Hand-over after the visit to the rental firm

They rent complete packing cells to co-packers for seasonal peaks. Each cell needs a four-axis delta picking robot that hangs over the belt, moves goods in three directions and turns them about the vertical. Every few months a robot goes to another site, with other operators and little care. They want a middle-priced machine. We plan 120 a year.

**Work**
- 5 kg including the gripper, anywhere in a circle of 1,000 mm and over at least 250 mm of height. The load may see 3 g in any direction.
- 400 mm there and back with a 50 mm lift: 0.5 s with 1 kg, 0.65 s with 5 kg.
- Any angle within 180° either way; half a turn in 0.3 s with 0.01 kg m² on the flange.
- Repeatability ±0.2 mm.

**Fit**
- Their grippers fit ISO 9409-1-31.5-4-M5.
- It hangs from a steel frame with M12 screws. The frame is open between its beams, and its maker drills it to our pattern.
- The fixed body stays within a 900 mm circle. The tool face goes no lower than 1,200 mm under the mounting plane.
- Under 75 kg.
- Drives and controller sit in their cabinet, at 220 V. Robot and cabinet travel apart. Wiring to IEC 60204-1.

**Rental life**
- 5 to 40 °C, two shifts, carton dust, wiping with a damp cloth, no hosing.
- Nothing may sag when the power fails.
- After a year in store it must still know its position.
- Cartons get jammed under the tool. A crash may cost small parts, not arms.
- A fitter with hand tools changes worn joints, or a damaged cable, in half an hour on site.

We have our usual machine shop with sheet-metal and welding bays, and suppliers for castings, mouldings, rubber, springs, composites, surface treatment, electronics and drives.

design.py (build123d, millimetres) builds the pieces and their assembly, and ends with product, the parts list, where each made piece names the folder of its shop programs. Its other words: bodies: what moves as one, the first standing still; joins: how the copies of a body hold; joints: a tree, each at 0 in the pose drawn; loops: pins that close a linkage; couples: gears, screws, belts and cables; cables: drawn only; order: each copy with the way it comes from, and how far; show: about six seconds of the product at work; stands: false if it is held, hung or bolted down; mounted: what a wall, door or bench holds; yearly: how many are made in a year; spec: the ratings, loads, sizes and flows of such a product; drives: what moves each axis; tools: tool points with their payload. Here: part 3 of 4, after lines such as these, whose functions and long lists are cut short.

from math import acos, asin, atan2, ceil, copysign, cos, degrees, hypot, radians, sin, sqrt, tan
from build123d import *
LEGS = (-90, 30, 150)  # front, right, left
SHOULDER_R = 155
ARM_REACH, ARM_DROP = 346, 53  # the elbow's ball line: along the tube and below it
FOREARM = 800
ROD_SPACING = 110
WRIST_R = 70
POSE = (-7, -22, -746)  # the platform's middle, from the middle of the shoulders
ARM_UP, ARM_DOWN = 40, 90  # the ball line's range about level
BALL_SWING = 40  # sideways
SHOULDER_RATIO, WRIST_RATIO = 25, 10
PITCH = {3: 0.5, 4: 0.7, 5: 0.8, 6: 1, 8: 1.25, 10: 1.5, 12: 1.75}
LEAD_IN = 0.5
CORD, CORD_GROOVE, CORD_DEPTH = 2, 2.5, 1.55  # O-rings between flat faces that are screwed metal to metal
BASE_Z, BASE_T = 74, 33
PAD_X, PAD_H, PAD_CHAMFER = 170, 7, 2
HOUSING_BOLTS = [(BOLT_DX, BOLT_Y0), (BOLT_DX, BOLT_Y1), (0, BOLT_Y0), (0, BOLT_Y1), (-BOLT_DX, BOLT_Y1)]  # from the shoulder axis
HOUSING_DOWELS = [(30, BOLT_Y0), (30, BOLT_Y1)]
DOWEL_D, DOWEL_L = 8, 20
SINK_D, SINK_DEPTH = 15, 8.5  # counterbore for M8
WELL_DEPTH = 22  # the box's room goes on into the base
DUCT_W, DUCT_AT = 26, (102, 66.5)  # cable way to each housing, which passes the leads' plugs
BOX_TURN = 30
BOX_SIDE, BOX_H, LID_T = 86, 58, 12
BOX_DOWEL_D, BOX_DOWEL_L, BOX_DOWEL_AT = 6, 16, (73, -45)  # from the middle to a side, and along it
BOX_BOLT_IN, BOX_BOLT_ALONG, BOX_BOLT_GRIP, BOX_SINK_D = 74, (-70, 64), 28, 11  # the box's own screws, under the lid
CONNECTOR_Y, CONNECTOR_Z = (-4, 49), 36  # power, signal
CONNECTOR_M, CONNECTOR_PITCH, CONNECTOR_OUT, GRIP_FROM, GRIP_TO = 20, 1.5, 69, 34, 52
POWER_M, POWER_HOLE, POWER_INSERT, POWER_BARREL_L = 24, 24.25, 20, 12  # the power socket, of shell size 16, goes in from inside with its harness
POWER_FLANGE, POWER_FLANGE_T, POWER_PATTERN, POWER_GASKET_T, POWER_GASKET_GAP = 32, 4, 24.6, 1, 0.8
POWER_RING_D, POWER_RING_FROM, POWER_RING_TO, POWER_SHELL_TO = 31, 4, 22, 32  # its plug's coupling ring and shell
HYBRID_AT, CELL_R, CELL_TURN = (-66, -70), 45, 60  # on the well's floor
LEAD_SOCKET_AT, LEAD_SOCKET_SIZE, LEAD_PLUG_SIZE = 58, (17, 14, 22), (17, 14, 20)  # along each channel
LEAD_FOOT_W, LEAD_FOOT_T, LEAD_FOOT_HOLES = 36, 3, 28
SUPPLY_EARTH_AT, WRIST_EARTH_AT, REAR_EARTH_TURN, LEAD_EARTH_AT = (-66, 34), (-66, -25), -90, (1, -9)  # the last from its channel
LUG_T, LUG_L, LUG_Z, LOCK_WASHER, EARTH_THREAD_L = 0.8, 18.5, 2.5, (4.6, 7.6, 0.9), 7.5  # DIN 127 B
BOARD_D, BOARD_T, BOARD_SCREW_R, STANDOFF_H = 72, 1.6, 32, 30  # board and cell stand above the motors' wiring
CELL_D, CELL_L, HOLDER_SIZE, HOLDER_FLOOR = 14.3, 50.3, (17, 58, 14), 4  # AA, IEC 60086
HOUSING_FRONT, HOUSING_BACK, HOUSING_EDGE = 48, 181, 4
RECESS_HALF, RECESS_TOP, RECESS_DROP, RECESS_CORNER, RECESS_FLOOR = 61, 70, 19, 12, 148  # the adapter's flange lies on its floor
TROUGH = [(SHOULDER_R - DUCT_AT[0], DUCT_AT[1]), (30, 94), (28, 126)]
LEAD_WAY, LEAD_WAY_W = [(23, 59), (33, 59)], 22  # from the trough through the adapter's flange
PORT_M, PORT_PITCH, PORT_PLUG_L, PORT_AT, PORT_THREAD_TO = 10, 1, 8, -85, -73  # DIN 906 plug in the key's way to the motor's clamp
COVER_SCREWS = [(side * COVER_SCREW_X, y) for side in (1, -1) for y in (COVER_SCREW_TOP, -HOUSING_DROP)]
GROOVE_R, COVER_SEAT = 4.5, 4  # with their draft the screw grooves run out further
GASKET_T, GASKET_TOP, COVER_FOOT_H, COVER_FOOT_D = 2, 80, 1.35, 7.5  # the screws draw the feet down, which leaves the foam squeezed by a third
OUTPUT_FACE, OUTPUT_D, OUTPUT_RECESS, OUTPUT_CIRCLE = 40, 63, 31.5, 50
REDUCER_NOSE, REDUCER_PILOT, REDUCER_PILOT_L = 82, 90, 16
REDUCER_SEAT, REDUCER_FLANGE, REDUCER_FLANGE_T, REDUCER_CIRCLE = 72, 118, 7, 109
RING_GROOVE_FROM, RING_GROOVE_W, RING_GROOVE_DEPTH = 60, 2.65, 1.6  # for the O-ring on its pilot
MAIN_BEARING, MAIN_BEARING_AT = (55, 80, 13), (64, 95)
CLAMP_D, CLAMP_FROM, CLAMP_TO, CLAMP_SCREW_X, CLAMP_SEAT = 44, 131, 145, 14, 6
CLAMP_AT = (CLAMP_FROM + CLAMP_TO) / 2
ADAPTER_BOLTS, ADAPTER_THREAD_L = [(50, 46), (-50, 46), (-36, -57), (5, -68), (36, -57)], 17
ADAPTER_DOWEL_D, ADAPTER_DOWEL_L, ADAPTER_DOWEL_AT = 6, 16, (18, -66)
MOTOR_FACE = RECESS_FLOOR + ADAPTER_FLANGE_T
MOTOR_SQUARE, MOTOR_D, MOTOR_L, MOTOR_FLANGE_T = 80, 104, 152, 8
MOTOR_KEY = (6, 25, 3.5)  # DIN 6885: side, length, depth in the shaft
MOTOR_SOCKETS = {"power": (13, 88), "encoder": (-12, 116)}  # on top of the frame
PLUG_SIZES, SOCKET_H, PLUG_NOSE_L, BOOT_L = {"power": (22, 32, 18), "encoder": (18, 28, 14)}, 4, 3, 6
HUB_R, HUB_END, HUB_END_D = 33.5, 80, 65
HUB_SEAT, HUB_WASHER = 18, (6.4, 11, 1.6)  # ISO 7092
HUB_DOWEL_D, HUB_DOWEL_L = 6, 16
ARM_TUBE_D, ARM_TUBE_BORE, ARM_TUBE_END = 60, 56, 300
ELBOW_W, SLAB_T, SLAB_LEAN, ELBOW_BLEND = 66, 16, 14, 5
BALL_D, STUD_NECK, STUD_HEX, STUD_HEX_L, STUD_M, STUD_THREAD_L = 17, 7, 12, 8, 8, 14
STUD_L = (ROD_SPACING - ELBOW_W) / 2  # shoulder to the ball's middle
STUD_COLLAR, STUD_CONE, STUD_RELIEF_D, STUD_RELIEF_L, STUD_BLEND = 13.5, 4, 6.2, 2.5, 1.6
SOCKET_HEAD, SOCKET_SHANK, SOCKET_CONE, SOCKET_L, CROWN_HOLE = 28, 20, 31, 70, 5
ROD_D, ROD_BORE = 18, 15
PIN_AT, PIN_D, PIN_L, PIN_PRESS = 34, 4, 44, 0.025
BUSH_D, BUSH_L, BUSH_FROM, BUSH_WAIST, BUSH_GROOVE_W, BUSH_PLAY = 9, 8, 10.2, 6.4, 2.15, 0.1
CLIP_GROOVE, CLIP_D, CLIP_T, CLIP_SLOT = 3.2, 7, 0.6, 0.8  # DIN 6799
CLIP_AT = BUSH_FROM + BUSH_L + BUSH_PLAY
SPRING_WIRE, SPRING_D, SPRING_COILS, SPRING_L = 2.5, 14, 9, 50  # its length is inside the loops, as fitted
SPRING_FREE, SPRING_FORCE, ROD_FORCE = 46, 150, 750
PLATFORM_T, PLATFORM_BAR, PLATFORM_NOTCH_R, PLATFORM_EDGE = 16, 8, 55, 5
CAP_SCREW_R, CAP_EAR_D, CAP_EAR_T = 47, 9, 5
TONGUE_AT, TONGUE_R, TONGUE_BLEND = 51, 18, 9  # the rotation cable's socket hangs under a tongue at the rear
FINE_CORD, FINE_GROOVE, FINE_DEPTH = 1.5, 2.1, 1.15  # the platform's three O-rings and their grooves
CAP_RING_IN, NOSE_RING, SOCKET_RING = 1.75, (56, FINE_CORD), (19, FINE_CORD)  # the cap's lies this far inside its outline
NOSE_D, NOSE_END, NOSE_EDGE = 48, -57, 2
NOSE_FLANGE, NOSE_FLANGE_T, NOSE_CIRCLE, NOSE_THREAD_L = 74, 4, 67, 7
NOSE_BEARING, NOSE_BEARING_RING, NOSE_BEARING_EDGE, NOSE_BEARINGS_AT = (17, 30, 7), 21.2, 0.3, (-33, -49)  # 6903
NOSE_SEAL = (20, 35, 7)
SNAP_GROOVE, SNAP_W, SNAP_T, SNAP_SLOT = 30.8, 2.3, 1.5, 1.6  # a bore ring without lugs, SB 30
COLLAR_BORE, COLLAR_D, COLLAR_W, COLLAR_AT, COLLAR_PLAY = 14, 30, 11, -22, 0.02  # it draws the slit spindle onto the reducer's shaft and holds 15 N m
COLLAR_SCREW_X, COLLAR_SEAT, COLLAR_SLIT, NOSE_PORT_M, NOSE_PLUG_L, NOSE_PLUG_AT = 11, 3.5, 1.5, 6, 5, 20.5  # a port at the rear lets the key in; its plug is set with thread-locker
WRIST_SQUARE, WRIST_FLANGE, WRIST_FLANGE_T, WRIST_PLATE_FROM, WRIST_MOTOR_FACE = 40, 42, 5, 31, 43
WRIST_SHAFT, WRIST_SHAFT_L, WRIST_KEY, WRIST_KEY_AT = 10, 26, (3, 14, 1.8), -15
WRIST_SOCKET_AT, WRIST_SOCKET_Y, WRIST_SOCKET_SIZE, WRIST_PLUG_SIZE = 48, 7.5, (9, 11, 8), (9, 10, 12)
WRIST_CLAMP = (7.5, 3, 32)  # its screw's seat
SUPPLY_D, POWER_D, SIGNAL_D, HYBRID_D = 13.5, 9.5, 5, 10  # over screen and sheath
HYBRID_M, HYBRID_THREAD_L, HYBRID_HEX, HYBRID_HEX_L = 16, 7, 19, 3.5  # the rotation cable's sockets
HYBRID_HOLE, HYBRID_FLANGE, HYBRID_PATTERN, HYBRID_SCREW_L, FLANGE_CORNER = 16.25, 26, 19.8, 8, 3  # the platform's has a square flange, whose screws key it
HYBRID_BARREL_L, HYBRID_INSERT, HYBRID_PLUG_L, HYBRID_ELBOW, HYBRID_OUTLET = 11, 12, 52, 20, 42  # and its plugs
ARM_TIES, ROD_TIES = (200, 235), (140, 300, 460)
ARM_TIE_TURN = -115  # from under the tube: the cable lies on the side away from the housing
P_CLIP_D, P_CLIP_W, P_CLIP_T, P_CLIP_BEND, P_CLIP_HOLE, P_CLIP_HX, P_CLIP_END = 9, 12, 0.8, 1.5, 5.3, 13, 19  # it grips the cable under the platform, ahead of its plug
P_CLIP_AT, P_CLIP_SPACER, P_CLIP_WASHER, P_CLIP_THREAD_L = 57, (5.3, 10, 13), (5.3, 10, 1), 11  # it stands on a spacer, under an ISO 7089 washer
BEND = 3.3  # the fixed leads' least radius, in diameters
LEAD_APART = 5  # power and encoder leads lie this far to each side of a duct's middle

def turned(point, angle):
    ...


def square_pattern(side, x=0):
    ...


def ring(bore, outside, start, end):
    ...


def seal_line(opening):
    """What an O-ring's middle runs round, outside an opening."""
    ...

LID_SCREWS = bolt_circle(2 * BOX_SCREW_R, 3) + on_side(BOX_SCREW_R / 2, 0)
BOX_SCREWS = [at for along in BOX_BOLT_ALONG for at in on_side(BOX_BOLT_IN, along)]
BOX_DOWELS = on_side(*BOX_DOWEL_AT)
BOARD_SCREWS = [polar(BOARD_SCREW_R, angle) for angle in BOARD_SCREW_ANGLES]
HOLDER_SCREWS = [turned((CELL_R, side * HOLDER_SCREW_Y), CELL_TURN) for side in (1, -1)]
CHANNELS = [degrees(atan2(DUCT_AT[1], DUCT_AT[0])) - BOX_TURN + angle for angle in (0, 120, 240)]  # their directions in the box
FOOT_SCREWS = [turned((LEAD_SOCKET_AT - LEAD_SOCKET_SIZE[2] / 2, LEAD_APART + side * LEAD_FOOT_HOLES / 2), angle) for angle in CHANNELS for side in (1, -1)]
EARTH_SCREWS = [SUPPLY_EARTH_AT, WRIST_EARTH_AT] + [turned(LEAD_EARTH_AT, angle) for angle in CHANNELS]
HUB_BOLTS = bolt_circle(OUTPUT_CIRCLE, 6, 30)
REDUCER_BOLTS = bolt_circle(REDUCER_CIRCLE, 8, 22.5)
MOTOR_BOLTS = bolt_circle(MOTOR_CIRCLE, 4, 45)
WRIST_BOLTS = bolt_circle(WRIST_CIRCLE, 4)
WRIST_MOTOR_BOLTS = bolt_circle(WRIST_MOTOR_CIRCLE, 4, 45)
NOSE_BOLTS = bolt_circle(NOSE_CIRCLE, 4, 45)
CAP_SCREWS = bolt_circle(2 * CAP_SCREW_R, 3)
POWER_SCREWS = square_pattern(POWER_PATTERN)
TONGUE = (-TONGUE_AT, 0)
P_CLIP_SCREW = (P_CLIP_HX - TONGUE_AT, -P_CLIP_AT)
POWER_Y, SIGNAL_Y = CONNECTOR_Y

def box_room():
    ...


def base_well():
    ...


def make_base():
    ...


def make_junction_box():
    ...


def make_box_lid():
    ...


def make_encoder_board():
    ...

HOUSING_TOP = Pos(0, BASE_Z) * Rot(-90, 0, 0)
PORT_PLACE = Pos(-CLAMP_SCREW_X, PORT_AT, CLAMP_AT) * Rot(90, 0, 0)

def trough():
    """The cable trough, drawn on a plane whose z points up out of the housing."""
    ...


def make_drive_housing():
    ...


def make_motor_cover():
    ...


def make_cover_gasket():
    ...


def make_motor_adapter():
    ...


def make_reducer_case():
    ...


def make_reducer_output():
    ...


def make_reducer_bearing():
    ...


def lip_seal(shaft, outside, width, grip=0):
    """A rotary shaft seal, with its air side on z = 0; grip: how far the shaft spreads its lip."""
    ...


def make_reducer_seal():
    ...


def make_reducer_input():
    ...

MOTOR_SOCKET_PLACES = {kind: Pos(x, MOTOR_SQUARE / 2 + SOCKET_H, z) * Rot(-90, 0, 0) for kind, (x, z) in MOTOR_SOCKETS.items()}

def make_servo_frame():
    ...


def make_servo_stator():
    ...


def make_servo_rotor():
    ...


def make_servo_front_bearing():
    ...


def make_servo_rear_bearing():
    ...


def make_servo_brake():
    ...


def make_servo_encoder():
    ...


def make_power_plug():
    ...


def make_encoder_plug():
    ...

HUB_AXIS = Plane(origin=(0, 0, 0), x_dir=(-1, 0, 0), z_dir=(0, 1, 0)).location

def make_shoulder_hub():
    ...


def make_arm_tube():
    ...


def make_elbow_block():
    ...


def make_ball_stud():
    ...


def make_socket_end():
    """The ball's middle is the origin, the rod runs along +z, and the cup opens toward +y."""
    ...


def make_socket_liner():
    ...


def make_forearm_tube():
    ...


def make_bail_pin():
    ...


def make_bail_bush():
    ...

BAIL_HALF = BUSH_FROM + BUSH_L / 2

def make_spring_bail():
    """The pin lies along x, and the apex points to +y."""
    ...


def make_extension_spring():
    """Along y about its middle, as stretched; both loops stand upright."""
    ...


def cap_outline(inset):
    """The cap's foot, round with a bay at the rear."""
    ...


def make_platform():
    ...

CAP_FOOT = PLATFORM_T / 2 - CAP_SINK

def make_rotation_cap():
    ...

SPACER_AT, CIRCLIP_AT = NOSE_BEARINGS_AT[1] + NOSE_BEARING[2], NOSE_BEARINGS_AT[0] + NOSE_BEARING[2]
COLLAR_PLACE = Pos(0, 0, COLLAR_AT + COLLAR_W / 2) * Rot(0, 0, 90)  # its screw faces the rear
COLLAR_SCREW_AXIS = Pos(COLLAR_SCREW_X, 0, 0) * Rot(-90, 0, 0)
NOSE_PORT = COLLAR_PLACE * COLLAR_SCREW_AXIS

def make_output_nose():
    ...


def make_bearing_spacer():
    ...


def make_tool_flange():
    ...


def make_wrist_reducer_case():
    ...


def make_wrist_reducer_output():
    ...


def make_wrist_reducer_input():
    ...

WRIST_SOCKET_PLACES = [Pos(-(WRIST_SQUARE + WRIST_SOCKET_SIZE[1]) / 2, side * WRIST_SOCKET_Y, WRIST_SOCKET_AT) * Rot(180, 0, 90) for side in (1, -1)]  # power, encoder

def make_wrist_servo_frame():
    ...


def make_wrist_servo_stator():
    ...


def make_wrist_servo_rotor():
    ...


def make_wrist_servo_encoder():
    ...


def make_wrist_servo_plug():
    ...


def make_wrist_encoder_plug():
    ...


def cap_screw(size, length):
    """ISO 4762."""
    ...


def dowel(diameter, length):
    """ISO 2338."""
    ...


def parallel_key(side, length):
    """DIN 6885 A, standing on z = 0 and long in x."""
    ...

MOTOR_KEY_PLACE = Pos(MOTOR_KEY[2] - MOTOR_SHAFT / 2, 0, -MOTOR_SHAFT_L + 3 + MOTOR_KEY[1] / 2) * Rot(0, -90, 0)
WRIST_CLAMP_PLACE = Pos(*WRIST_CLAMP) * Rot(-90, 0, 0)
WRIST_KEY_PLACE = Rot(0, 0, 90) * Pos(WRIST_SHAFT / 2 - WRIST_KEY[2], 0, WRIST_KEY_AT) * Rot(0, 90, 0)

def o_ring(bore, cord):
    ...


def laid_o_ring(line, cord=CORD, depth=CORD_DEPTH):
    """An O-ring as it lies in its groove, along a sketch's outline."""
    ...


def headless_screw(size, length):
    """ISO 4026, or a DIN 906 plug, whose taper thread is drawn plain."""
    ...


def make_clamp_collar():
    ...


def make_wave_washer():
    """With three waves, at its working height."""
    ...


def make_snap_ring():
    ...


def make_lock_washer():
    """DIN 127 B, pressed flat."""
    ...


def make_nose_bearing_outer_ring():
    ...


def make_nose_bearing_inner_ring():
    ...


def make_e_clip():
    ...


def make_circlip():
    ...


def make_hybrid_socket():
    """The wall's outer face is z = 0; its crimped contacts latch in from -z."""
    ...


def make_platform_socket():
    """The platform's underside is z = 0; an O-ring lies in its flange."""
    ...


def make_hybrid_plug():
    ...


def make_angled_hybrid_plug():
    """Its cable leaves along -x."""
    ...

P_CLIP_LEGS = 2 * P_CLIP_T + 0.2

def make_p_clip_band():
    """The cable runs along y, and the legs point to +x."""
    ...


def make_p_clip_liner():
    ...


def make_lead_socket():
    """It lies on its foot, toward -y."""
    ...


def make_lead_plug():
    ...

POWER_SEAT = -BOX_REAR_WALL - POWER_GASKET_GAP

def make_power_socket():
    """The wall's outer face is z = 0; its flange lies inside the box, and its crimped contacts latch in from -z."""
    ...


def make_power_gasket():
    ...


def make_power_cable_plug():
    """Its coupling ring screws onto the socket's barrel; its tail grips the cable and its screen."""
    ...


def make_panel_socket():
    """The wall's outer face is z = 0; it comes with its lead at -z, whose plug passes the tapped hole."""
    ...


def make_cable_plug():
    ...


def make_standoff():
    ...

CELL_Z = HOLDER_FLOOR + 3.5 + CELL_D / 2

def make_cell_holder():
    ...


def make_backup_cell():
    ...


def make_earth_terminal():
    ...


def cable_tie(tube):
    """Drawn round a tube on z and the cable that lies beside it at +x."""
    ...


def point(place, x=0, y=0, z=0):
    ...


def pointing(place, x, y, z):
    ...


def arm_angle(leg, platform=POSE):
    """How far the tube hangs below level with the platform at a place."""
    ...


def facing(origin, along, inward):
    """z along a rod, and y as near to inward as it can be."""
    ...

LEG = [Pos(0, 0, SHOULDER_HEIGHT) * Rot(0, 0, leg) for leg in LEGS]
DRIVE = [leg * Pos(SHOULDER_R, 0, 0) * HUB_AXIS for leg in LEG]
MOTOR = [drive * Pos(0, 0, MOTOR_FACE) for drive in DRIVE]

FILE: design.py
CLAMPED = [drive * Rot(0, 0, 180) for drive in DRIVE]  # the clamp screw faces the port in the underside
ROTOR = [place * Pos(0, 0, MOTOR_FACE) for place in CLAMPED]
COVER = [drive * Pos(0, 0, HOUSING_BACK + COVER_FOOT_H) for drive in DRIVE]
ARM = [place * Pos(SHOULDER_R, 0, 0) * Rot(0, arm_angle(leg), 0) for place, leg in zip(LEG, LEGS)]
OUTPUT = [arm * HUB_AXIS for arm in ARM]
BASE = LEG[0] * Pos(0, 0, BASE_Z)
BOX = BASE * Pos(0, 0, BASE_T) * Rot(0, 0, BOX_TURN)
WELL = BOX * Pos(0, 0, -WELL_DEPTH)
LID = BOX * Pos(0, 0, BOX_H)
BOARD = WELL * Pos(0, 0, STANDOFF_H)
CONNECTORS = [BOX * Pos(-BOX_SIDE, y, CONNECTOR_Z) * Rot(0, -90, 0) for y in CONNECTOR_Y]
PLATFORM = Pos(*POSE) * LEG[0]
WRIST_MOTOR = PLATFORM * Pos(0, 0, WRIST_MOTOR_FACE)
PLATFORM_SOCKET = PLATFORM * Pos(*TONGUE, -PLATFORM_T / 2) * Rot(180, 0, -90)  # its plug's cable leaves toward the P-clip
P_CLIP_POST = PLATFORM * Pos(*P_CLIP_SCREW, -PLATFORM_T / 2) * Rot(180, 0, 0)
P_CLIP = P_CLIP_POST * Pos(-P_CLIP_HX, 0, P_CLIP_SPACER[2])
BASE_SOCKET = BOX * Pos(*HYBRID_AT, -BASE_T) * Rot(180, 0, 0)
PLUGS = {kind: [motor * place for motor in MOTOR] for kind, place in MOTOR_SOCKET_PLACES.items()}
WRIST_PLUGS = [WRIST_MOTOR * place for place in WRIST_SOCKET_PLACES]
DUCTS = [BOX * Rot(0, 0, angle) for angle in CHANNELS]  # x runs along the channel
LEAD_Z = LEAD_FOOT_T + LEAD_SOCKET_SIZE[1] / 2 - WELL_DEPTH
LEAD_SOCKETS = [duct * Pos(LEAD_SOCKET_AT, LEAD_APART, LEAD_Z) * Plane.YZ.location for duct in DUCTS]
EARTHS = [WELL * Pos(*at) * Rot(0, 0, angle) for at, angle in zip(EARTH_SCREWS, [REAR_EARTH_TURN] * 2 + CHANNELS)]
HOLDER = WELL * Rot(0, 0, CELL_TURN) * Pos(CELL_R, 0, STANDOFF_H)
COLLAR = PLATFORM * COLLAR_PLACE

# Six rods, two to a leg. Studs, sockets, pins and bails count the six elbows first, then the six wrists.
RODS = [(k, side) for k in range(3) for side in (-1, 1)]
STUDS = [bar * Pos(0, side * ELBOW_W / 2, 0) * Rot(-90 * side, 0, 0) for bars in ([arm * Pos(ARM_REACH, 0, -ARM_DROP) for arm in ARM],
         [Pos(*POSE) * leg * Pos(WRIST_R, 0, 0) for leg in LEG]) for bar in bars for side in (-1, 1)]
BALLS = [point(stud, z=STUD_L) for stud in STUDS]
INWARD = [pointing(stud, 0, 0, -1) for stud in STUDS]
SOCKETS = [facing(BALLS[n], BALLS[(n + 6) % 12] - BALLS[n], INWARD[n]) for n in range(12)]
PINS = [socket * Pos(0, 0, PIN_AT) for socket in SOCKETS]
BAILS = [Plane(origin=pin.position, x_dir=pointing(pin, 1, 0, 0), z_dir=pointing(pin, 1, 0, 0).cross(inward)).location for pin, inward in zip(PINS, INWARD)]
PIN_ENDS = [pin * Rot(0, 90 * side, 0) for pin in PINS for side in (1, -1)]
CABLE_ROD = 5  # the left arm's front rod carries the rotation cable
ROD_TIE_PLACES = [SOCKETS[CABLE_ROD] * Pos(0, 0, along) * Rot(0, 0, -90) for along in ROD_TIES]
ARM_TIE_PLACES = [ARM[2] * Rot(ARM_TIE_TURN, 0, 0) * Pos(along, 0, 0) * Rot(0, 90, 0) for along in ARM_TIES]

if __name__ == "__main__":
    housing, cover, cover_gasket, adapter = make_drive_housing(), make_motor_cover(), make_cover_gasket(), make_motor_adapter()
    hub, arm_tube, elbow, stud = make_shoulder_hub(), make_arm_tube(), make_elbow_block(), make_ball_stud()
    socket, liner, rod, pin, bush = make_socket_end(), make_socket_liner(), make_forearm_tube(), make_bail_pin(), make_bail_bush()
    bail, spring, e_clip = make_spring_bail(), make_extension_spring(), make_e_clip()
    pad_bolt, housing_bolt, adapter_bolt, lid_bolt, box_bolt, hub_bolt = cap_screw(8, 45), cap_screw(8, 35), cap_screw(8, 25), cap_screw(8, 20), cap_screw(6, 40), cap_screw(6, 35)
    m5x16, m5x20, m4x12, m4x8 = cap_screw(5, 16), cap_screw(5, 20), cap_screw(4, 12), cap_screw(4, 8)
    m3x16, m3x12, m3x10, m3x8, m3x6 = cap_screw(3, 16), cap_screw(3, 12), cap_screw(3, 10), cap_screw(3, 8), cap_screw(3, 6)
    assembly = Compound(children=[
        BASE * make_base(),  # Base-1
        BOX * make_junction_box(),  # Junction box-1
        BASE * Pos(0, 0, BASE_T) * laid_o_ring(seal_line(base_well())),  # Box O-ring-1
        LID * laid_o_ring(seal_line(box_room())),  # Lid O-ring-1
        LID * make_box_lid(),  # Box lid-1
        *[LID * Pos(x, y, LID_T - SINK_DEPTH) * lid_bolt for x, y in LID_SCREWS],  # Lid screw

        *[BOX * Pos(x, y, BOX_BOLT_GRIP) * box_bolt for x, y in BOX_SCREWS],  # Box screw
        *[BOX * Pos(x, y, -BOX_DOWEL_L / 2 - 1) * dowel(BOX_DOWEL_D, BOX_DOWEL_L) for x, y in BOX_DOWELS],  # Box dowel
        CONNECTORS[0] * make_power_socket(),  # Power socket-1
        CONNECTORS[0] * Pos(0, 0, POWER_SEAT + POWER_GASKET_GAP / 2) * make_power_gasket(),  # Power gasket-1
        *[CONNECTORS[0] * Pos(x, y) * m3x16 for x, y in POWER_SCREWS],  # Power socket screw
        CONNECTORS[0] * make_power_cable_plug(),  # Power cable plug-1
        *[place * make_lead_socket() for place in LEAD_SOCKETS],  # Lead socket
        *[place * make_lead_plug() for place in LEAD_SOCKETS],  # Lead plug
        *[WELL * Pos(x, y, LEAD_FOOT_T) * m3x8 for x, y in FOOT_SCREWS],  # Lead socket screw
        CONNECTORS[1] * make_panel_socket(),  # Signal socket-1
        CONNECTORS[1] * make_cable_plug(),  # Signal cable plug-1
        *[WELL * Pos(x, y) * make_standoff() for x, y in BOARD_SCREWS + HOLDER_SCREWS],  # Standoff
        BOARD * make_encoder_board(),  # Encoder board-1
        *[BOARD * Pos(x, y, BOARD_T) * m3x6 for x, y in BOARD_SCREWS],  # Board screw
        HOLDER * make_cell_holder(),  # Cell holder-1
        *[BOARD * Pos(x, y, HOLDER_FLOOR) * m3x8 for x, y in HOLDER_SCREWS],  # Holder screw
        HOLDER * Pos(0, 0, CELL_Z) * Rot(90, 0, 0) * Pos(0, 0, -CELL_L / 2) * make_backup_cell(),  # Backup cell-1
        *[place * make_earth_terminal() for place in EARTHS],  # Earth terminal
        *[place * Pos(0, 0, LUG_T) * make_lock_washer() for place in EARTHS],  # Earth washer
        *[place * Pos(0, 0, LUG_T + LOCK_WASHER[2]) * m4x8 for place in EARTHS],  # Earth screw
        BASE_SOCKET * make_hybrid_socket(),  # Hybrid socket-1
        BASE_SOCKET * make_hybrid_plug(),  # Hybrid plug-1
        *[drive * housing for drive in DRIVE],  # Drive housing
        *[drive * HOUSING_TOP * laid_o_ring(seal_line(trough())) for drive in DRIVE],  # Housing O-ring
        *[drive * Pos(0, 0, RING_GROOVE_FROM + RING_GROOVE_W / 2) * o_ring(REDUCER_PILOT - RING_GROOVE_DEPTH - CORD, CORD) for drive in DRIVE],  # Reducer O-ring
        *[drive * PORT_PLACE * headless_screw(PORT_M, PORT_PLUG_L) for drive in DRIVE],  # Port plug
        *[leg * Pos(SHOULDER_R + x, y, BASE_Z - DOWEL_L / 2 - 1) * dowel(DOWEL_D, DOWEL_L) for leg in LEG for x, y in HOUSING_DOWELS],  # Housing dowel
        *[leg * Pos(SHOULDER_R + x, y, BASE_Z + BASE_T + PAD_H - SINK_DEPTH) * pad_bolt for leg in LEG for x, y in HOUSING_BOLTS[:2]],  # Pad screw
        *[leg * Pos(SHOULDER_R + x, y, BASE_Z + BASE_T - SINK_DEPTH) * housing_bolt for leg in LEG for x, y in HOUSING_BOLTS[2:]],  # Housing screw
        *[drive * make_reducer_case() for drive in DRIVE],  # Reducer case
        *[drive * Pos(0, 0, z) * make_reducer_bearing() for drive in DRIVE for z in MAIN_BEARING_AT],  # Reducer bearing
        *[drive * Pos(0, 0, HOUSING_FRONT + 1) * make_reducer_seal() for drive in DRIVE],  # Reducer seal
        *[output * make_reducer_output() for output in OUTPUT],  # Reducer output
        *[place * make_reducer_input() for place in CLAMPED],  # Reducer input
        *[place * Pos(CLAMP_SCREW_X, CLAMP_SEAT, CLAMP_AT) * Rot(-90, 0, 0) * m5x16 for place in CLAMPED],  # Clamp screw
        *[drive * Pos(x, y, REDUCER_SEAT) * Rot(180, 0, 0) * m5x16 for drive in DRIVE for x, y in REDUCER_BOLTS],  # Reducer screw
        *[drive * adapter for drive in DRIVE],  # Motor adapter
        *[drive * Pos(*ADAPTER_DOWEL_AT, RECESS_FLOOR - ADAPTER_DOWEL_L / 2 - 1) * dowel(ADAPTER_DOWEL_D, ADAPTER_DOWEL_L) for drive in DRIVE],  # Adapter dowel
        *[drive * Pos(x, y, MOTOR_FACE) * adapter_bolt for drive in DRIVE for x, y in ADAPTER_BOLTS],  # Adapter screw
        *[motor * make_servo_frame() for motor in MOTOR],  # Servo frame
        *[motor * make_servo_stator() for motor in MOTOR],  # Servo stator
        *[rotor * make_servo_rotor() for rotor in ROTOR],  # Servo rotor
        *[motor * make_servo_front_bearing() for motor in MOTOR],  # Servo front bearing
        *[motor * make_servo_rear_bearing() for motor in MOTOR],  # Servo rear bearing
        *[motor * make_servo_brake() for motor in MOTOR],  # Servo brake
        *[motor * make_servo_encoder() for motor in MOTOR],  # Servo encoder
        *[rotor * MOTOR_KEY_PLACE * parallel_key(*MOTOR_KEY[:2]) for rotor in ROTOR],  # Motor key
        *[motor * Pos(x, y, MOTOR_FLANGE_T) * m5x20 for motor in MOTOR for x, y in MOTOR_BOLTS],  # Motor screw
        *[place * make_power_plug() for place in PLUGS["power"]],  # Power plug
        *[place * make_encoder_plug() for place in PLUGS["encoder"]],  # Encoder plug
        *[place * Pos(0, 0, -(COVER_FOOT_H + GASKET_T) / 2) * cover_gasket for place in COVER],  # Cover gasket
        *[place * cover for place in COVER],  # Motor cover
        *[place * Pos(x, y, COVER_SEAT) * m4x12 for place in COVER for x, y in COVER_SCREWS],  # Cover screw
        *[arm * hub for arm in ARM],  # Shoulder hub
        *[output * Pos(OUTPUT_CIRCLE / 2, 0, OUTPUT_FACE - HUB_DOWEL_L / 2 - 2) * dowel(HUB_DOWEL_D, HUB_DOWEL_L) for output in OUTPUT],  # Hub dowel
        *[output * Pos(x, y, HUB_SEAT) * ring(*HUB_WASHER[:2], -HUB_WASHER[2], 0) for output in OUTPUT for x, y in HUB_BOLTS],  # Hub washer
        *[output * Pos(x, y, HUB_SEAT - HUB_WASHER[2]) * Rot(180, 0, 0) * hub_bolt for output in OUTPUT for x, y in HUB_BOLTS],  # Hub screw
        *[arm * Rot(0, 90, 0) * arm_tube for arm in ARM],  # Arm tube
        *[arm * elbow for arm in ARM],  # Elbow block
        *[place * stud for place in STUDS[:6]],  # Elbow stud
        *[place * stud for place in STUDS[6:]],  # Wrist stud
        *[place * rod for place in SOCKETS[:6]],  # Forearm tube
        *[place * socket for place in SOCKETS],  # Socket end
        *[place * Rot(-90, 0, 0) * liner for place in SOCKETS],  # Socket liner
        *[place * Rot(0, 90, 0) * pin for place in PINS],  # Bail pin
        *[place * Pos(0, 0, BUSH_FROM) * bush for place in PIN_ENDS],  # Bail bush
        *[place * Pos(0, 0, CLIP_AT + (CLIP_SLOT - CLIP_T) / 2) * Rot(0, 0, 90) * e_clip for place in PIN_ENDS],  # E-clip
        *[place * bail for place in BAILS],  # Spring bail
        *[place * Pos(0, ROD_SPACING / 2, 0) * spring for place in BAILS[::2]],  # Extension spring
        PLATFORM * make_platform(),  # Platform-1
        PLATFORM * make_output_nose(),  # Output nose-1
        PLATFORM * Pos(0, 0, (FINE_DEPTH - PLATFORM_T) / 2) * o_ring(*NOSE_RING),  # Nose O-ring-1
        *[PLATFORM * Pos(x, y, -PLATFORM_T / 2 - NOSE_FLANGE_T) * Rot(180, 0, 0) * m3x10 for x, y in NOSE_BOLTS],  # Nose screw
        *[PLATFORM * Pos(0, 0, z) * make_nose_bearing_outer_ring() for z in NOSE_BEARINGS_AT],  # Nose bearing outer ring
        *[PLATFORM * Pos(0, 0, z) * make_nose_bearing_inner_ring() for z in NOSE_BEARINGS_AT],  # Nose bearing inner ring
        PLATFORM * Pos(0, 0, CIRCLIP_AT) * make_snap_ring(),  # Snap ring-1
        PLATFORM * Pos(0, 0, SPACER_AT) * make_bearing_spacer(),  # Bearing spacer-1
        PLATFORM * Pos(0, 0, SPACER_AT) * make_wave_washer(),  # Wave washer-1
        PLATFORM * Pos(0, 0, NOSE_END + LEAD_IN) * lip_seal(*NOSE_SEAL),  # Nose seal-1
        PLATFORM * make_tool_flange(),  # Tool flange-1
        COLLAR * make_clamp_collar(),  # Clamp collar-1
        COLLAR * COLLAR_SCREW_AXIS * Pos(0, 0, COLLAR_SEAT) * m4x12,  # Collar screw-1
        PLATFORM * NOSE_PORT * Pos(0, 0, NOSE_PLUG_AT) * headless_screw(NOSE_PORT_M, NOSE_PLUG_L),  # Nose plug-1
        PLATFORM * Pos(0, 0, CIRCLIP_AT) * make_circlip(),  # Circlip-1
        PLATFORM * WRIST_KEY_PLACE * parallel_key(*WRIST_KEY[:2]),  # Flange key-1
        PLATFORM * make_wrist_reducer_case(),  # Wrist reducer case-1
        PLATFORM * make_wrist_reducer_output(),  # Wrist reducer output-1
        PLATFORM * make_wrist_reducer_input(),  # Wrist reducer input-1
        PLATFORM * WRIST_CLAMP_PLACE * m3x10,  # Wrist clamp screw-1
        *[PLATFORM * Pos(x, y, WRIST_FLANGE_T) * m3x12 for x, y in WRIST_BOLTS],  # Wrist reducer screw
        WRIST_MOTOR * make_wrist_servo_frame(),  # Wrist servo frame-1
        WRIST_MOTOR * make_wrist_servo_stator(),  # Wrist servo stator-1
        WRIST_MOTOR * make_wrist_servo_rotor(),  # Wrist servo rotor-1
        WRIST_MOTOR * make_wrist_servo_encoder(),  # Wrist servo encoder-1
        WRIST_PLUGS[0] * make_wrist_servo_plug(),  # Wrist servo plug-1
        WRIST_PLUGS[1] * make_wrist_encoder_plug(),  # Wrist encoder plug-1
        *[WRIST_MOTOR * Pos(x, y, WRIST_FLANGE_T) * m4x12 for x, y in WRIST_MOTOR_BOLTS],  # Wrist motor screw
        PLATFORM * Pos(0, 0, CAP_FOOT) * laid_o_ring(cap_outline(CAP_RING_IN), FINE_CORD, FINE_DEPTH),  # Cap O-ring-1
        PLATFORM * make_rotation_cap(),  # Rotation cap-1
        *[PLATFORM * Pos(x, y, PLATFORM_T / 2 + CAP_EAR_T) * m3x12 for x, y in CAP_SCREWS],  # Cap screw
        PLATFORM_SOCKET * make_platform_socket(),  # Platform socket-1
        PLATFORM_SOCKET * Pos(0, 0, FINE_DEPTH / 2) * o_ring(*SOCKET_RING),  # Socket O-ring-1
        *[PLATFORM_SOCKET * Pos(x, y, HYBRID_HEX_L) * m3x10 for x, y in square_pattern(HYBRID_PATTERN)],  # Platform socket screw
        PLATFORM_SOCKET * make_angled_hybrid_plug(),  # Angled hybrid plug-1
        P_CLIP_POST * ring(*P_CLIP_SPACER[:2], 0, P_CLIP_SPACER[2]),  # P-clip spacer-1
        P_CLIP * make_p_clip_band(),  # P-clip band-1
        P_CLIP * make_p_clip_liner(),  # P-clip liner-1
        P_CLIP * Pos(P_CLIP_HX, 0, P_CLIP_LEGS) * ring(*P_CLIP_WASHER[:2], 0, P_CLIP_WASHER[2]),  # P-clip washer-1
        P_CLIP * Pos(P_CLIP_HX, 0, P_CLIP_LEGS + P_CLIP_WASHER[2]) * cap_screw(5, 25),  # P-clip screw-1
        *[place * cable_tie(ARM_TUBE_D) for place in ARM_TIE_PLACES],  # Arm cable tie
        *[place * cable_tie(ROD_D) for place in ROD_TIE_PLACES],  # Rod cable tie
    ])


# ---------------------------------------------------------------- product

def copies(name, *numbers):
    return [f"{name}-{n + 1}" for n in numbers]


def share(name, k, each):
    """The k-th lot of a piece that comes in lots of each."""
    return copies(name, *range(k * each, (k + 1) * each))


def xyz(vector):
    return [round(v, 6) for v in vector]


def thread(size, start, end, male=False, pitch=None):
    return {"male": male, "d": size, "pitch": pitch or PITCH[size], "from": xyz(start), "to": xyz(end)}


def threads(size, centres, start, end):
    return [thread(size, (x, y, start), (x, y, end)) for x, y in centres]


def made(folder, material, finish, **more):
    return {"folder": folder, "material": material, "finish": finish, **more}


def bought(name, material, finish, grams, **more):
    return {"bought": name, "material": material, "finish": finish, "grams": grams, **more}


def screw(size, length, finish="stainless steel"):
    return {"bought": f"ISO4762 M{size}x{length}", "finish": finish}


def laid_ring(bore, cord=CORD):
    return bought(f"O-ring {bore} x {cord}, NBR 70", "rubber NBR", "black rubber", round(0.003 * bore * cord**2, 1))


AL_6061, AL_7075, BLACK = "aluminium 6061-T6", "aluminium 7075-T6", "#1c1c1e anodised aluminium"
SERVO = "AC servo motor 80 mm, 1 kW, 220 V, 6.5 A, 3.18 N m, 3000 rpm, with 24 V brake of 3.8 N m and 23-bit absolute encoder"
REDUCER = f"planetary reducer size 90, flange output, two stages, {SHOULDER_RATIO}:1, 1 arcmin"
WRIST_SERVO = "AC servo motor 40 mm, 100 W, 220 V, 1.1 A, 0.32 N m, 3000 rpm, with 23-bit absolute encoder"
WRIST_REDUCER = f"planetary reducer size 42, keyed shaft, {WRIST_RATIO}:1, 3 arcmin"
SIGNAL_CONNECTOR = "sealed circular connector M20, 12 pins, 60 V, 2 A, keyed"
POWER_CONNECTOR = "sealed circular power connector, shell 16, 19 crimp contacts, 500 V, 13 A and 20 A at peak, keyed, earth leading"
LEAD_CONNECTOR = "power connector, 6 shrouded crimp contacts, 600 V, 23 A, keyed and latched"
HYBRID_CONNECTOR = "sealed hybrid connector M16, 4 crimp contacts of 320 V, 7.5 A and 6 for signals, keyed"
LINED_CLIP = f"P-clip {P_CLIP_D} mm, band {P_CLIP_W} wide, rubber-lined steel, M5"
STUD_THREAD = [thread(STUD_M, (0, 0, -STUD_THREAD_L), (0, 0, -STUD_RELIEF_L), True)]
SIGNAL_THREAD = thread(14, (0, 0, 8), (0, 0, 0), pitch=1)  # the plug's locking screw
POWER_THREAD = thread(POWER_M, (0, 0, POWER_RING_FROM), (0, 0, POWER_BARREL_L), pitch=1)
COUPLING_RING = [thread(HYBRID_M, (0, 0, HYBRID_HEX_L + LEAD_IN), (0, 0, HYBRID_BARREL_L), pitch=0.75)]

PIECES = {
    "Base": made("base", AL_6061, BLACK),
    "Junction box": made("junction_box", AL_6061, BLACK),
    "Box lid": made("box_lid", AL_6061, BLACK),
    "Encoder board": made("encoder_board", "FR4", "green"),
    "Drive housing": made("drive_housing", AL_6061, BLACK, threads=[thread(PORT_M, PORT_PLACE.position, point(PORT_PLACE, z=PORT_AT - PORT_THREAD_TO), pitch=PORT_PITCH)]),
    "Motor adapter": made("motor_adapter", AL_6061, "aluminium"),
    "Cover gasket": made("cover_gasket", "foam", "black foam"),  # closed-cell EPDM
    "Motor cover": made("motor_cover", "ABS V0", "#f4f4f6 plastic"),
    "Shoulder hub": made("shoulder_hub", AL_7075, "#e6e6e8 paint"),
    "Elbow block": made("elbow_block", AL_6061, BLACK, threads=[
        thread(STUD_M, (ARM_REACH, side * ELBOW_W / 2, -ARM_DROP), (ARM_REACH, side * (ELBOW_W / 2 - STUD_THREAD_L - 2), -ARM_DROP)) for side in (1, -1)]),
    # The studs' bar is bought hardened and tempered, with a yield of 600 MPa.
    "Elbow stud": made("elbow_stud", "stainless steel 420", "stainless steel", threads=STUD_THREAD),
    "Wrist stud": made("wrist_stud", "stainless steel 420", "blackened steel", threads=STUD_THREAD),
    "Socket end": made("socket_end", AL_7075, "aluminium"),
    "Socket liner": made("socket_liner", "acetal (POM)", "white plastic"),
    "Bail pin": made("bail_pin", "stainless steel 303", "stainless steel"),
    "Bail bush": made("bail_bush", "acetal (POM)", "white plastic"),
    "Spring bail": made("spring_bail", "stainless spring steel 301", "stainless steel"),
    "Platform": made("platform", AL_7075, BLACK, threads=[
        thread(STUD_M, (*turned((WRIST_R, side * ELBOW_W / 2), angle), 0), (*turned((WRIST_R, side * (ELBOW_W / 2 - STUD_THREAD_L - 2)), angle), 0))
        for angle in (0, 120, 240) for side in (1, -1)]),
    "Output nose": made("output_nose", AL_6061, BLACK, threads=[thread(NOSE_PORT_M, point(NOSE_PORT, z=NOSE_PLUG_AT + 1), point(NOSE_PORT, z=NOSE_PLUG_AT - NOSE_PLUG_L - 2))]),
    "Bearing spacer": made("bearing_spacer", AL_6061, "aluminium"),
    "Tool flange": made("tool_flange", AL_7075, BLACK),
    "Rotation cap": made("rotation_cap", "ABS V0", "#0c0c0e gloss plastic"),

    "Servo frame": bought(SERVO, "aluminium", "black paint", 750),
    "Servo stator": bought(SERVO, "steel", "copper", 1450),
    "Servo rotor": bought(SERVO, "steel", "steel", 720),
    "Servo front bearing": bought(SERVO, "steel", "steel", 105),
    "Servo rear bearing": bought(SERVO, "steel", "steel", 45),
    "Servo brake": bought(SERVO, "steel", "blackened steel", 650),
    "Servo encoder": bought(SERVO, "PBT", "green plastic", 80),
    "Power plug": bought("servo power and brake plug, 6 pins, 600 V, 23 A, keyed and latched", "PBT", "black plastic", 24),
    "Encoder plug": bought("servo encoder plug, 7 pins, keyed and latched", "PBT", "black plastic", 12),
    "Reducer case": bought(REDUCER, "steel", "blackened steel", 2300),
    "Reducer bearing": bought(REDUCER, "steel", "steel", 280),
    "Reducer seal": bought(REDUCER, "rubber NBR", "black rubber", 20),
    "Reducer output": bought(REDUCER, "steel", "steel", 1100, threads=threads(6, HUB_BOLTS, OUTPUT_FACE, OUTPUT_FACE + 13)),
    "Reducer input": bought(REDUCER, "steel", "steel", 380, threads=[thread(5, (CLAMP_SCREW_X, -0.75, CLAMP_AT), (CLAMP_SCREW_X, -14, CLAMP_AT))]),
    "Wrist servo frame": bought(WRIST_SERVO, "aluminium", "black paint", 120),
    "Wrist servo stator": bought(WRIST_SERVO, "steel", "copper", 150),
    "Wrist servo rotor": bought(WRIST_SERVO, "steel", "steel", 75),
    "Wrist servo encoder": bought(WRIST_SERVO, "PBT", "green plastic", 15),
    "Wrist servo plug": bought("servo power plug, 4 pins, 250 V, 5 A, keyed and latched", "PBT", "black plastic", 3),
    "Wrist encoder plug": bought("miniature servo encoder plug, 7 pins, keyed and latched", "PBT", "black plastic", 2),
    "Wrist reducer case": bought(WRIST_REDUCER, "steel", "blackened steel", 200, threads=threads(4, WRIST_MOTOR_BOLTS, WRIST_MOTOR_FACE, WRIST_PLATE_FROM)),
    "Wrist reducer output": bought(WRIST_REDUCER, "steel", "steel", 70),
    "Wrist reducer input": bought(WRIST_REDUCER, "steel", "steel", 50, threads=[thread(3, (WRIST_CLAMP[0], -0.5, WRIST_CLAMP[2]), (WRIST_CLAMP[0], -8, WRIST_CLAMP[2]))]),
    "Arm tube": bought(f"carbon fibre tube {ARM_TUBE_D} x {ARM_TUBE_BORE}, twill, {ARM_TUBE_END - HUB_END} long", "carbon fibre", "#23231f carbon fibre", 125),
    "Forearm tube": bought(f"carbon fibre tube {ROD_D} x {ROD_BORE}, twill, {FOREARM - 2 * SOCKET_L} long", "carbon fibre", "#23231f carbon fibre", 80),
    "Extension spring": bought(f"extension spring {SPRING_WIRE} x {SPRING_D} x {SPRING_FREE} free, {SPRING_FORCE} N at {SPRING_L}, stainless", "stainless spring steel 301",
                               "stainless steel", 14),
    "Nose bearing outer ring": {"bought": "BEARING 6903"},
    "Nose bearing inner ring": {"bought": "BEARING 6903"},
    "Nose seal": bought("rotary shaft seal 20 x 35 x 7, type A, nbr", "rubber NBR", "black rubber", 7),
    "Circlip": bought("shaft circlip DIN 471 17 x 1, groove 16.2 x 1.1", "spring steel", "blackened spring steel", 0.8),
    "Snap ring": bought(f"bore snap ring SB 30, {SNAP_T} x {SNAP_W}, groove {SNAP_GROOVE} x {SNAP_SLOT}", "spring steel", "blackened spring steel", 2.3),
    "Wave washer": bought("wave spring washer for bearing 6200, 29.6 x 24.7 x 0.4, 45 N", "spring steel", "bright steel", 0.66, flexible=True),
    "Clamp collar": bought(f"one-piece clamp collar {COLLAR_BORE} x {COLLAR_D} x {COLLAR_W}, M4, steel", "steel", "blackened steel", 42,
                           threads=[thread(4, (COLLAR_SCREW_X, -COLLAR_SLIT / 2, 0), (COLLAR_SCREW_X, -10, 0))]),
    "Hub washer": bought("washer ISO 7092 M6, 6.4 x 11 x 1.6, hardened to 300 HV", "steel", "blackened steel", 0.8),
    "Motor key": bought("parallel key DIN6885 A 6 x 6 x 25, steel C45", "steel C45", "bright steel", 6.7),
    "Flange key": bought("parallel key DIN6885 A 3 x 3 x 14, steel C45", "steel C45", "bright steel", 0.9),
    "E-clip": {"bought": f"DIN6799 {CLIP_GROOVE}"},
    "Socket O-ring": {"bought": "ORING {}x{}".format(*SOCKET_RING)},
    "Nose O-ring": {"bought": "ORING {}x{}".format(*NOSE_RING)},
    "Box O-ring": laid_ring(235), "Lid O-ring": laid_ring(188), "Housing O-ring": laid_ring(70), "Reducer O-ring": laid_ring(86), "Cap O-ring": laid_ring(90, FINE_CORD),
    "Nose plug": {"bought": f"ISO4026 M{NOSE_PORT_M}x{NOSE_PLUG_L}", "finish": "blackened steel"},
    "Port plug": bought("taper screw plug DIN906 M10x1, steel, hexagon socket 5", "mild steel S235", "blackened steel", 3.9,
                        threads=[thread(PORT_M, (0, 0, 0), (0, 0, -PORT_PLUG_L), True, PORT_PITCH) | {"taper": "1:16"}]),
    "Earth washer": bought("spring lock washer M4, DIN 127 B, 4.1 x 7.6 x 0.9", "zinc steel", "zinc steel", 0.2),
    "Box dowel": {"bought": f"ISO2338 {BOX_DOWEL_D}x{BOX_DOWEL_L}"},
    "Housing dowel": {"bought": f"ISO2338 {DOWEL_D}x{DOWEL_L}"},
    "Adapter dowel": {"bought": f"ISO2338 {ADAPTER_DOWEL_D}x{ADAPTER_DOWEL_L}"},
    "Hub dowel": {"bought": f"ISO2338 {HUB_DOWEL_D}x{HUB_DOWEL_L}"},
    "Power socket": bought(POWER_CONNECTOR, "brass", "grey nickel", 50, threads=[POWER_THREAD | {"male": True}, *threads(3, POWER_SCREWS, POWER_SEAT, POWER_SEAT - POWER_FLANGE_T)]),
    "Power cable plug": bought(POWER_CONNECTOR, "brass", "#5a5a5c nickel", 110, threads=[POWER_THREAD]),
    "Power gasket": bought(f"flange gasket for a circular connector of shell 16, {POWER_GASKET_T} thick, NBR", "rubber NBR", "black rubber", 0.7),
    "Lead socket": bought(LEAD_CONNECTOR, "PBT", "black plastic", 14),
    "Lead plug": bought(LEAD_CONNECTOR, "PBT", "black plastic", 12),
    "Signal socket": bought(SIGNAL_CONNECTOR, "brass", "grey nickel", 28, threads=[thread(CONNECTOR_M, (0, 0, 0), (0, 0, -11), True, CONNECTOR_PITCH), SIGNAL_THREAD]),
    "Signal cable plug": bought(SIGNAL_CONNECTOR, "brass", "#5a5a5c nickel", 60, threads=[SIGNAL_THREAD | {"male": True}]),
    "Hybrid socket": bought(f"{HYBRID_CONNECTOR}, panel socket", "brass", "#2a2a2c nickel", 18,
                            threads=[thread(HYBRID_M, (0, 0, 0), (0, 0, -HYBRID_THREAD_L), True, CONNECTOR_PITCH), COUPLING_RING[0] | {"male": True}]),
    "Hybrid plug": bought(f"{HYBRID_CONNECTOR}, straight plug with cable grip", "zinc", "black plastic", 40, threads=COUPLING_RING),
    "Angled hybrid plug": bought(f"{HYBRID_CONNECTOR}, angled plug with cable grip", "zinc", "black plastic", 48, threads=COUPLING_RING),
    "Platform socket": bought(f"{HYBRID_CONNECTOR}, socket with square flange", "brass", "#2a2a2c nickel", 26, threads=[COUPLING_RING[0] | {"male": True}]),
    "P-clip band": bought(LINED_CLIP, "zinc steel", "zinc steel", 5.2),
    "P-clip liner": bought(LINED_CLIP, "rubber", "black rubber", 1, flexible=True),
    "P-clip spacer": bought("round spacer {} x {} x {}, aluminium".format(*P_CLIP_SPACER), "aluminium", "aluminium", 2),
    "P-clip washer": {"bought": "ISO7089 M5", "finish": "stainless steel"},
    "Standoff": bought(f"male-female hexagon standoff M3 x {STANDOFF_H} + 6, 5.5 across flats, brass", "brass", "brass", 6.68,
                       threads=[thread(3, (0, 0, -0.75), (0, 0, -6), True), thread(3, (0, 0, STANDOFF_H), (0, 0, STANDOFF_H - 6))]),
    "Cell holder": bought("cell holder 1 x AA with clips and leads", "PP", "black plastic", 7),
    "Backup cell": bought("lithium thionyl chloride primary cell ER14505, AA, 3.6 V, 2.4 Ah", "steel", "purple plastic", 18),
    "Earth terminal": bought("ring cable lug M4 for 1.5 mm2", "copper, tinned", "tin", 0.8),
    "Arm cable tie": bought("cable tie 3.6 x 300, nylon, 180 N", "pa66", "black nylon", 1.2, flexible=True),
    "Rod cable tie": bought("cable tie 3.6 x 140, nylon, 180 N", "pa66", "black nylon", 0.7, flexible=True),
    # Class 12.9, since friction carries the drive's torque here: 300 N m at the hub and 470 at the reducer's flange, against 224 at peak.
    # The hub's screws are drawn to 16.5 kN, which their washers spread to 270 MPa on the 7075.
    "Hub screw": screw(6, 35, "blackened steel"), "Reducer screw": screw(5, 16, "blackened steel"), "Clamp screw": screw(5, 16, "blackened steel"),
    "Wrist clamp screw": screw(3, 10, "blackened steel"), "Collar screw": screw(4, 12, "blackened steel"),
    # The others are A2-70; at 10 kN each the adapter's five hold 400 N m. Studs and screws go in with medium thread-locker, which also seals the nose's plug
    # and the one housing screw whose hole opens into the bore. Cover and cap screws bear on ABS, and have a nylon patch instead.
    "Lid screw": screw(8, 20), "Pad screw": screw(8, 45), "Housing screw": screw(8, 35), "Adapter screw": screw(8, 25), "Box screw": screw(6, 40), "Motor screw": screw(5, 20),
    "Cover screw": screw(4, 12), "Wrist motor screw": screw(4, 12), "Earth screw": screw(4, 8),
    "Wrist reducer screw": screw(3, 12), "Nose screw": screw(3, 10), "Cap screw": screw(3, 12), "Holder screw": screw(3, 8), "Lead socket screw": screw(3, 8), "Board screw": screw(3, 6),
    "Power socket screw": screw(3, 16), "Platform socket screw": screw(3, 10), "P-clip screw": screw(5, 25),
}

SIDES = ("front", "right", "left")

ROD_NAMES = [f"{SIDES[k]} rod {n % 2 + 1}" for n, (k, _) in enumerate(RODS)]
LINK_NAMES = [f"{side} {end} spring" for end in ("elbow", "wrist") for side in SIDES]

BODIES = {"base": ["Base-1"]}
for k, side in enumerate(SIDES):
    BODIES[f"{side} arm"] = [f"{name}-{k + 1}" for name in ("Reducer output", "Shoulder hub", "Hub dowel", "Arm tube", "Elbow block")] + share("Elbow stud", k, 2)
    BODIES[f"{side} arm"] += share("Hub screw", k, 6) + share("Hub washer", k, 6)
    BODIES[f"{side} rotor"] = [f"{name}-{k + 1}" for name in ("Servo rotor", "Motor key", "Reducer input", "Clamp screw")]
for n, name in enumerate(ROD_NAMES):
    BODIES[name] = copies("Forearm tube", n) + [copy for end in (n, n + 6) for copy in
                                                 copies("Socket end", end) + copies("Socket liner", end) + copies("Bail pin", end) + share("E-clip", end, 2)]
for n, name in enumerate(LINK_NAMES):
    BODIES[name] = copies("Extension spring", n) + share("Spring bail", n, 2) + share("Bail bush", n, 4)
BODIES["left arm"] += share("Arm cable tie", 0, len(ARM_TIES))
BODIES[ROD_NAMES[CABLE_ROD]] += share("Rod cable tie", 0, len(ROD_TIES))
BODIES["platform"] = ([f"{name}-1" for name in ("Platform", "Output nose", "Nose seal", "Wrist reducer case", "Wrist servo frame", "Wrist servo stator", "Wrist servo encoder",
                                                "Nose O-ring", "Cap O-ring", "Rotation cap", "Platform socket", "Socket O-ring", "Angled hybrid plug", "Snap ring", "Wave washer", "Nose plug",
                                                "P-clip spacer", "P-clip band", "P-clip liner", "P-clip washer", "P-clip screw", "Wrist servo plug", "Wrist encoder plug")]
                      + share("Platform socket screw", 0, 4) + share("Wrist stud", 0, 6) + share("Nose bearing outer ring", 0, 2)
                      + share("Nose screw", 0, 4) + share("Wrist reducer screw", 0, 4) + share("Wrist motor screw", 0, 4) + share("Cap screw", 0, 3))
BODIES["flange"] = ([f"{name}-1" for name in ("Tool flange", "Bearing spacer", "Circlip", "Clamp collar", "Collar screw", "Flange key", "Wrist reducer output")]
                    + share("Nose bearing inner ring", 0, 2))
BODIES["wrist rotor"] = ["Wrist servo rotor-1", "Wrist reducer input-1", "Wrist clamp screw-1"]

JOINS = [["Wrist reducer input-1", "Wrist servo rotor-1", "clamp"], ["Nose seal-1", "Output nose-1", "press"], ["Circlip-1", "Tool flange-1", "snap"],
         ["Flange key-1", "Wrist reducer output-1", "press"], ["Clamp collar-1", "Tool flange-1", "clamp"], ["Tool flange-1", "Wrist reducer output-1", "clamp"],
         ["Snap ring-1", "Output nose-1", "snap"], ["Backup cell-1", "Cell holder-1", "snap"],
         ["Wrist servo plug-1", "Wrist servo frame-1", "snap"], ["Wrist encoder plug-1", "Wrist servo frame-1", "snap"]]
for k in (1, 2):
    JOINS += [[f"Nose bearing inner ring-{k}", "Tool flange-1", "press"]]
for k in (1, 2, 3):
    JOINS += [[f"Arm tube-{k}", f"Shoulder hub-{k}", "glue"], [f"Arm tube-{k}", f"Elbow block-{k}", "glue"], [f"Motor key-{k}", f"Servo rotor-{k}", "press"],
              [f"Reducer input-{k}", f"Servo rotor-{k}", "clamp"], [f"Power plug-{k}", f"Servo frame-{k}", "snap"], [f"Encoder plug-{k}", f"Servo frame-{k}", "snap"],
              [f"Lead plug-{k}", f"Lead socket-{k}", "snap"], [f"Adapter dowel-{k}", f"Drive housing-{k}", "press"]]
for n in range(12):  # the eyes of bails and springs are open hooks that the spring keeps seated, not closed links
    JOINS += [[f"Socket end-{n + 1}", f"Forearm tube-{n % 6 + 1}", "glue"], [f"Socket liner-{n + 1}", f"Socket end-{n + 1}", "press"],
              [f"Bail pin-{n + 1}", f"Socket end-{n + 1}", "press"], [f"Spring bail-{n + 1}", f"Extension spring-{n // 2 + 1}", "linked"]]
    JOINS += [[clip, f"Bail pin-{n + 1}", "snap"] for clip in share("E-clip", n, 2)] + [[f"Spring bail-{n + 1}", bush, "linked"] for bush in share("Bail bush", n, 2)]
JOINS += [[tie, "Arm tube-3", "tie"] for tie in share("Arm cable tie", 0, len(ARM_TIES))]
JOINS += [[tie, f"Forearm tube-{CABLE_ROD + 1}", "tie"] for tie in share("Rod cable tie", 0, len(ROD_TIES))]


def hinge(name, on, moves, place, axis, **more):
    return {"name": name, "type": "hinge", "on": on, "moves": moves, "at": xyz(place.position), "axis": xyz(pointing(place, *axis)), **more}


def ball(name, on, moves, n):
    return {"name": name, "type": "ball", "on": on, "moves": moves, "at": xyz(BALLS[n]), "axis": xyz(INWARD[n]), "range": [-BALL_SWING, BALL_SWING]}


JOINTS, COUPLES, DRIVES = [], [], []
for k, side in enumerate(SIDES):
    hangs = arm_angle(LEGS[k]) + degrees(atan2(ARM_DROP, ARM_REACH))  # the ball line below level; a shoulder turns positive downward
    JOINTS += [hinge(f"{side} shoulder", "base", f"{side} arm", DRIVE[k], (0, 0, 1), range=[round(-ARM_UP - hangs), round(ARM_DOWN - hangs)]),
               hinge(f"{side} motor", "base", f"{side} rotor", MOTOR[k], (0, 0, 1))]
    COUPLES += [{"follows": f"{side} motor", "drive": f"{side} shoulder", "ratio": SHOULDER_RATIO, "between": [f"Reducer input-{k + 1}", f"Reducer output-{k + 1}"], "unit": True}]
    # Motor times ratio, less 6 % in the gears. The brake holds 95 N m; weight and rated load ask 34 at most.
    # The cycle of 400 mm and 50 mm of lift takes 0.4 s with 1 kg (53 N m rms), and 0.55 s with the rated 5 kg (71 N m rms).
    DRIVES += [{"joint": f"{side} shoulder", "by": [f"Servo stator-{k + 1}", f"Servo rotor-{k + 1}"], "rated": 75, "peak": 224, "speed": 720, "brake": True}]
JOINTS += [ball(f"{SIDES[k]} elbow {n % 2 + 1}", f"{SIDES[k]} arm", ROD_NAMES[n], n) for n, (k, _) in enumerate(RODS)]
JOINTS += [ball("front wrist 1", ROD_NAMES[0], "platform", 6)]
JOINTS += [hinge(f"{name} bail", ROD_NAMES[2 * n % 6], name, PINS[2 * n], (1, 0, 0)) for n, name in enumerate(LINK_NAMES)]
JOINTS += [hinge("rotation", "platform", "flange", PLATFORM, (0, 0, 1), range=[-180, 180]), hinge("rotation motor", "platform", "wrist rotor", WRIST_MOTOR, (0, 0, 1))]
COUPLES += [{"follows": "rotation motor", "drive": "rotation", "ratio": WRIST_RATIO, "between": ["Wrist reducer input-1", "Wrist reducer output-1"], "unit": True}]
DRIVES += [{"joint": "rotation", "by": ["Wrist servo stator-1", "Wrist servo rotor-1"], "rated": 3, "peak": 9, "speed": 1800, "brake": False}]
LOOPS = [{"between": ["platform", ROD_NAMES[n]], "type": "ball", "at": xyz(BALLS[n + 6]), "axis": xyz(pointing(SOCKETS[n + 6], 0, 0, 1))} for n in range(1, 6)]
LOOPS += [{"between": [name, ROD_NAMES[(2 * n + 1) % 6]], "at": xyz(point(PINS[2 * n + 1], x=eye)), "axis": xyz(pointing(PINS[2 * n + 1], 1, 0, 0))}
          for n, name in enumerate(LINK_NAMES) for eye in (BAIL_HALF, -BAIL_HALF)]


def run(body, corners, d):
    """A cable's points along straight runs with round bends."""
    ways = [(b - a).normalized() for a, b in zip(corners, corners[1:])]
    stops = [(corners[0], ways[0])]
    for corner, before, after in zip(corners[1:], ways, ways[1:]):
        angle, axis, r = before.get_angle(after), Axis((0, 0, 0), before.cross(after)), BEND * d
        outward = -before.rotate(axis, 90) * r
        centre, steps = corner - before * r * tan(radians(angle / 2)) - outward, ceil(angle / 30)
        stops += [(centre + outward.rotate(axis, angle * k / steps), before.rotate(axis, angle * k / steps)) for k in range(steps + 1)]
    return [[body, xyz(at), xyz(heading)] for at, heading in stops + [(corners[-1], ways[-1])]]


def lead(body, d, finish, *corners):
    return {"d": d, "finish": finish, "through": run(body, corners, d)}


def stop(body, place, at, heading):
    return [body, xyz(point(place, *at)), xyz(pointing(place, *heading))]


def points(place, *corners):
    return [point(place, *corner) for corner in corners]


DUCT_R = hypot(*DUCT_AT)
BOARD_TOP = STANDOFF_H + BOARD_T - WELL_DEPTH
POWER_BACK, SOCKET_BACK, LEAD_SOCKET_BACK = POWER_FLANGE_T - POWER_SEAT - BOX_SIDE, 12 - BOX_SIDE, LEAD_SOCKET_AT - LEAD_SOCKET_SIZE[2]
HYBRID_X, HYBRID_Y = HYBRID_AT
HYBRID_BACK, WRIST_PLUG_BACK = HYBRID_THREAD_L - BASE_T, WRIST_PLUG_SIZE[2] + BOOT_L
WAY_Y = LEAD_WAY[0][1] - 1


def to_motor(k, side, kind):
    """On a slant down a channel's hole, through the housing's trough and past the adapter to a plug."""
    (x, _), (_, length, height), lane = MOTOR_SOCKETS[kind], PLUG_SIZES[kind], TROUGH[-1][0] + side * LEAD_APART
    return (points(DUCTS[k], (DUCT_R - 12.5, side * LEAD_APART, LEAD_Z), (DUCT_R + 17.5, side * LEAD_APART, WAY_Y - BASE_Z - BASE_T))
            + points(DRIVE[k], (lane, WAY_Y, 108), (lane, WAY_Y, MOTOR_FACE + 8), (x, MOTOR_SQUARE / 2 + SOCKET_H + height / 2, MOTOR_FACE + 54))
            + points(PLUGS[kind][k], (0, length / 2 + BOOT_L, height / 2)))


def from_power(y, z, *corners):
    return points(BOX, (POWER_BACK, POWER_Y + y, CONNECTOR_Z + z), *[(x, POWER_Y + y, height) for x, height in corners])


def from_lug(n, *corners):
    return points(EARTHS[n], (LUG_L, 0, LUG_Z), *corners)


def to_wrist_plug(n, x, y):
    """From a contact of the platform's socket, through the cap's bay and up to a contact of one of the servo's plugs."""
    start, end = point(PLATFORM, x - TONGUE_AT, y + (2.5, -2.5)[n], HYBRID_THREAD_L - PLATFORM_T / 2), point(WRIST_PLUGS[n], -y, -x, WRIST_PLUG_BACK)
    return [start, start + Vector(0, 0, 13 - x / 2), end - Vector(0, 0, 37 + x / 2), end]


BUNDLES = [from_power(2.8, 3.2, (-45, CONNECTOR_Z + 3.2), (-45, -4), (0, -4)) + points(DUCTS[0], (26, LEAD_APART, LEAD_Z)),
           from_power(0, -1.6, (-55, CONNECTOR_Z - 1.6), (-55, LEAD_Z)) + points(DUCTS[1], (1.8, LEAD_APART, LEAD_Z)),
           from_power(-6.4, -1.6, (-55, CONNECTOR_Z - 1.6), (-55, LEAD_Z)) + points(DUCTS[2], (3, LEAD_APART, LEAD_Z))]
ARM_CABLE_R, ROD_CABLE_Y = (ARM_TUBE_D + HYBRID_D) / 2 + 0.2, -(ROD_D + HYBRID_D) / 2 - 0.2
CARRIER = ROD_NAMES[CABLE_ROD]
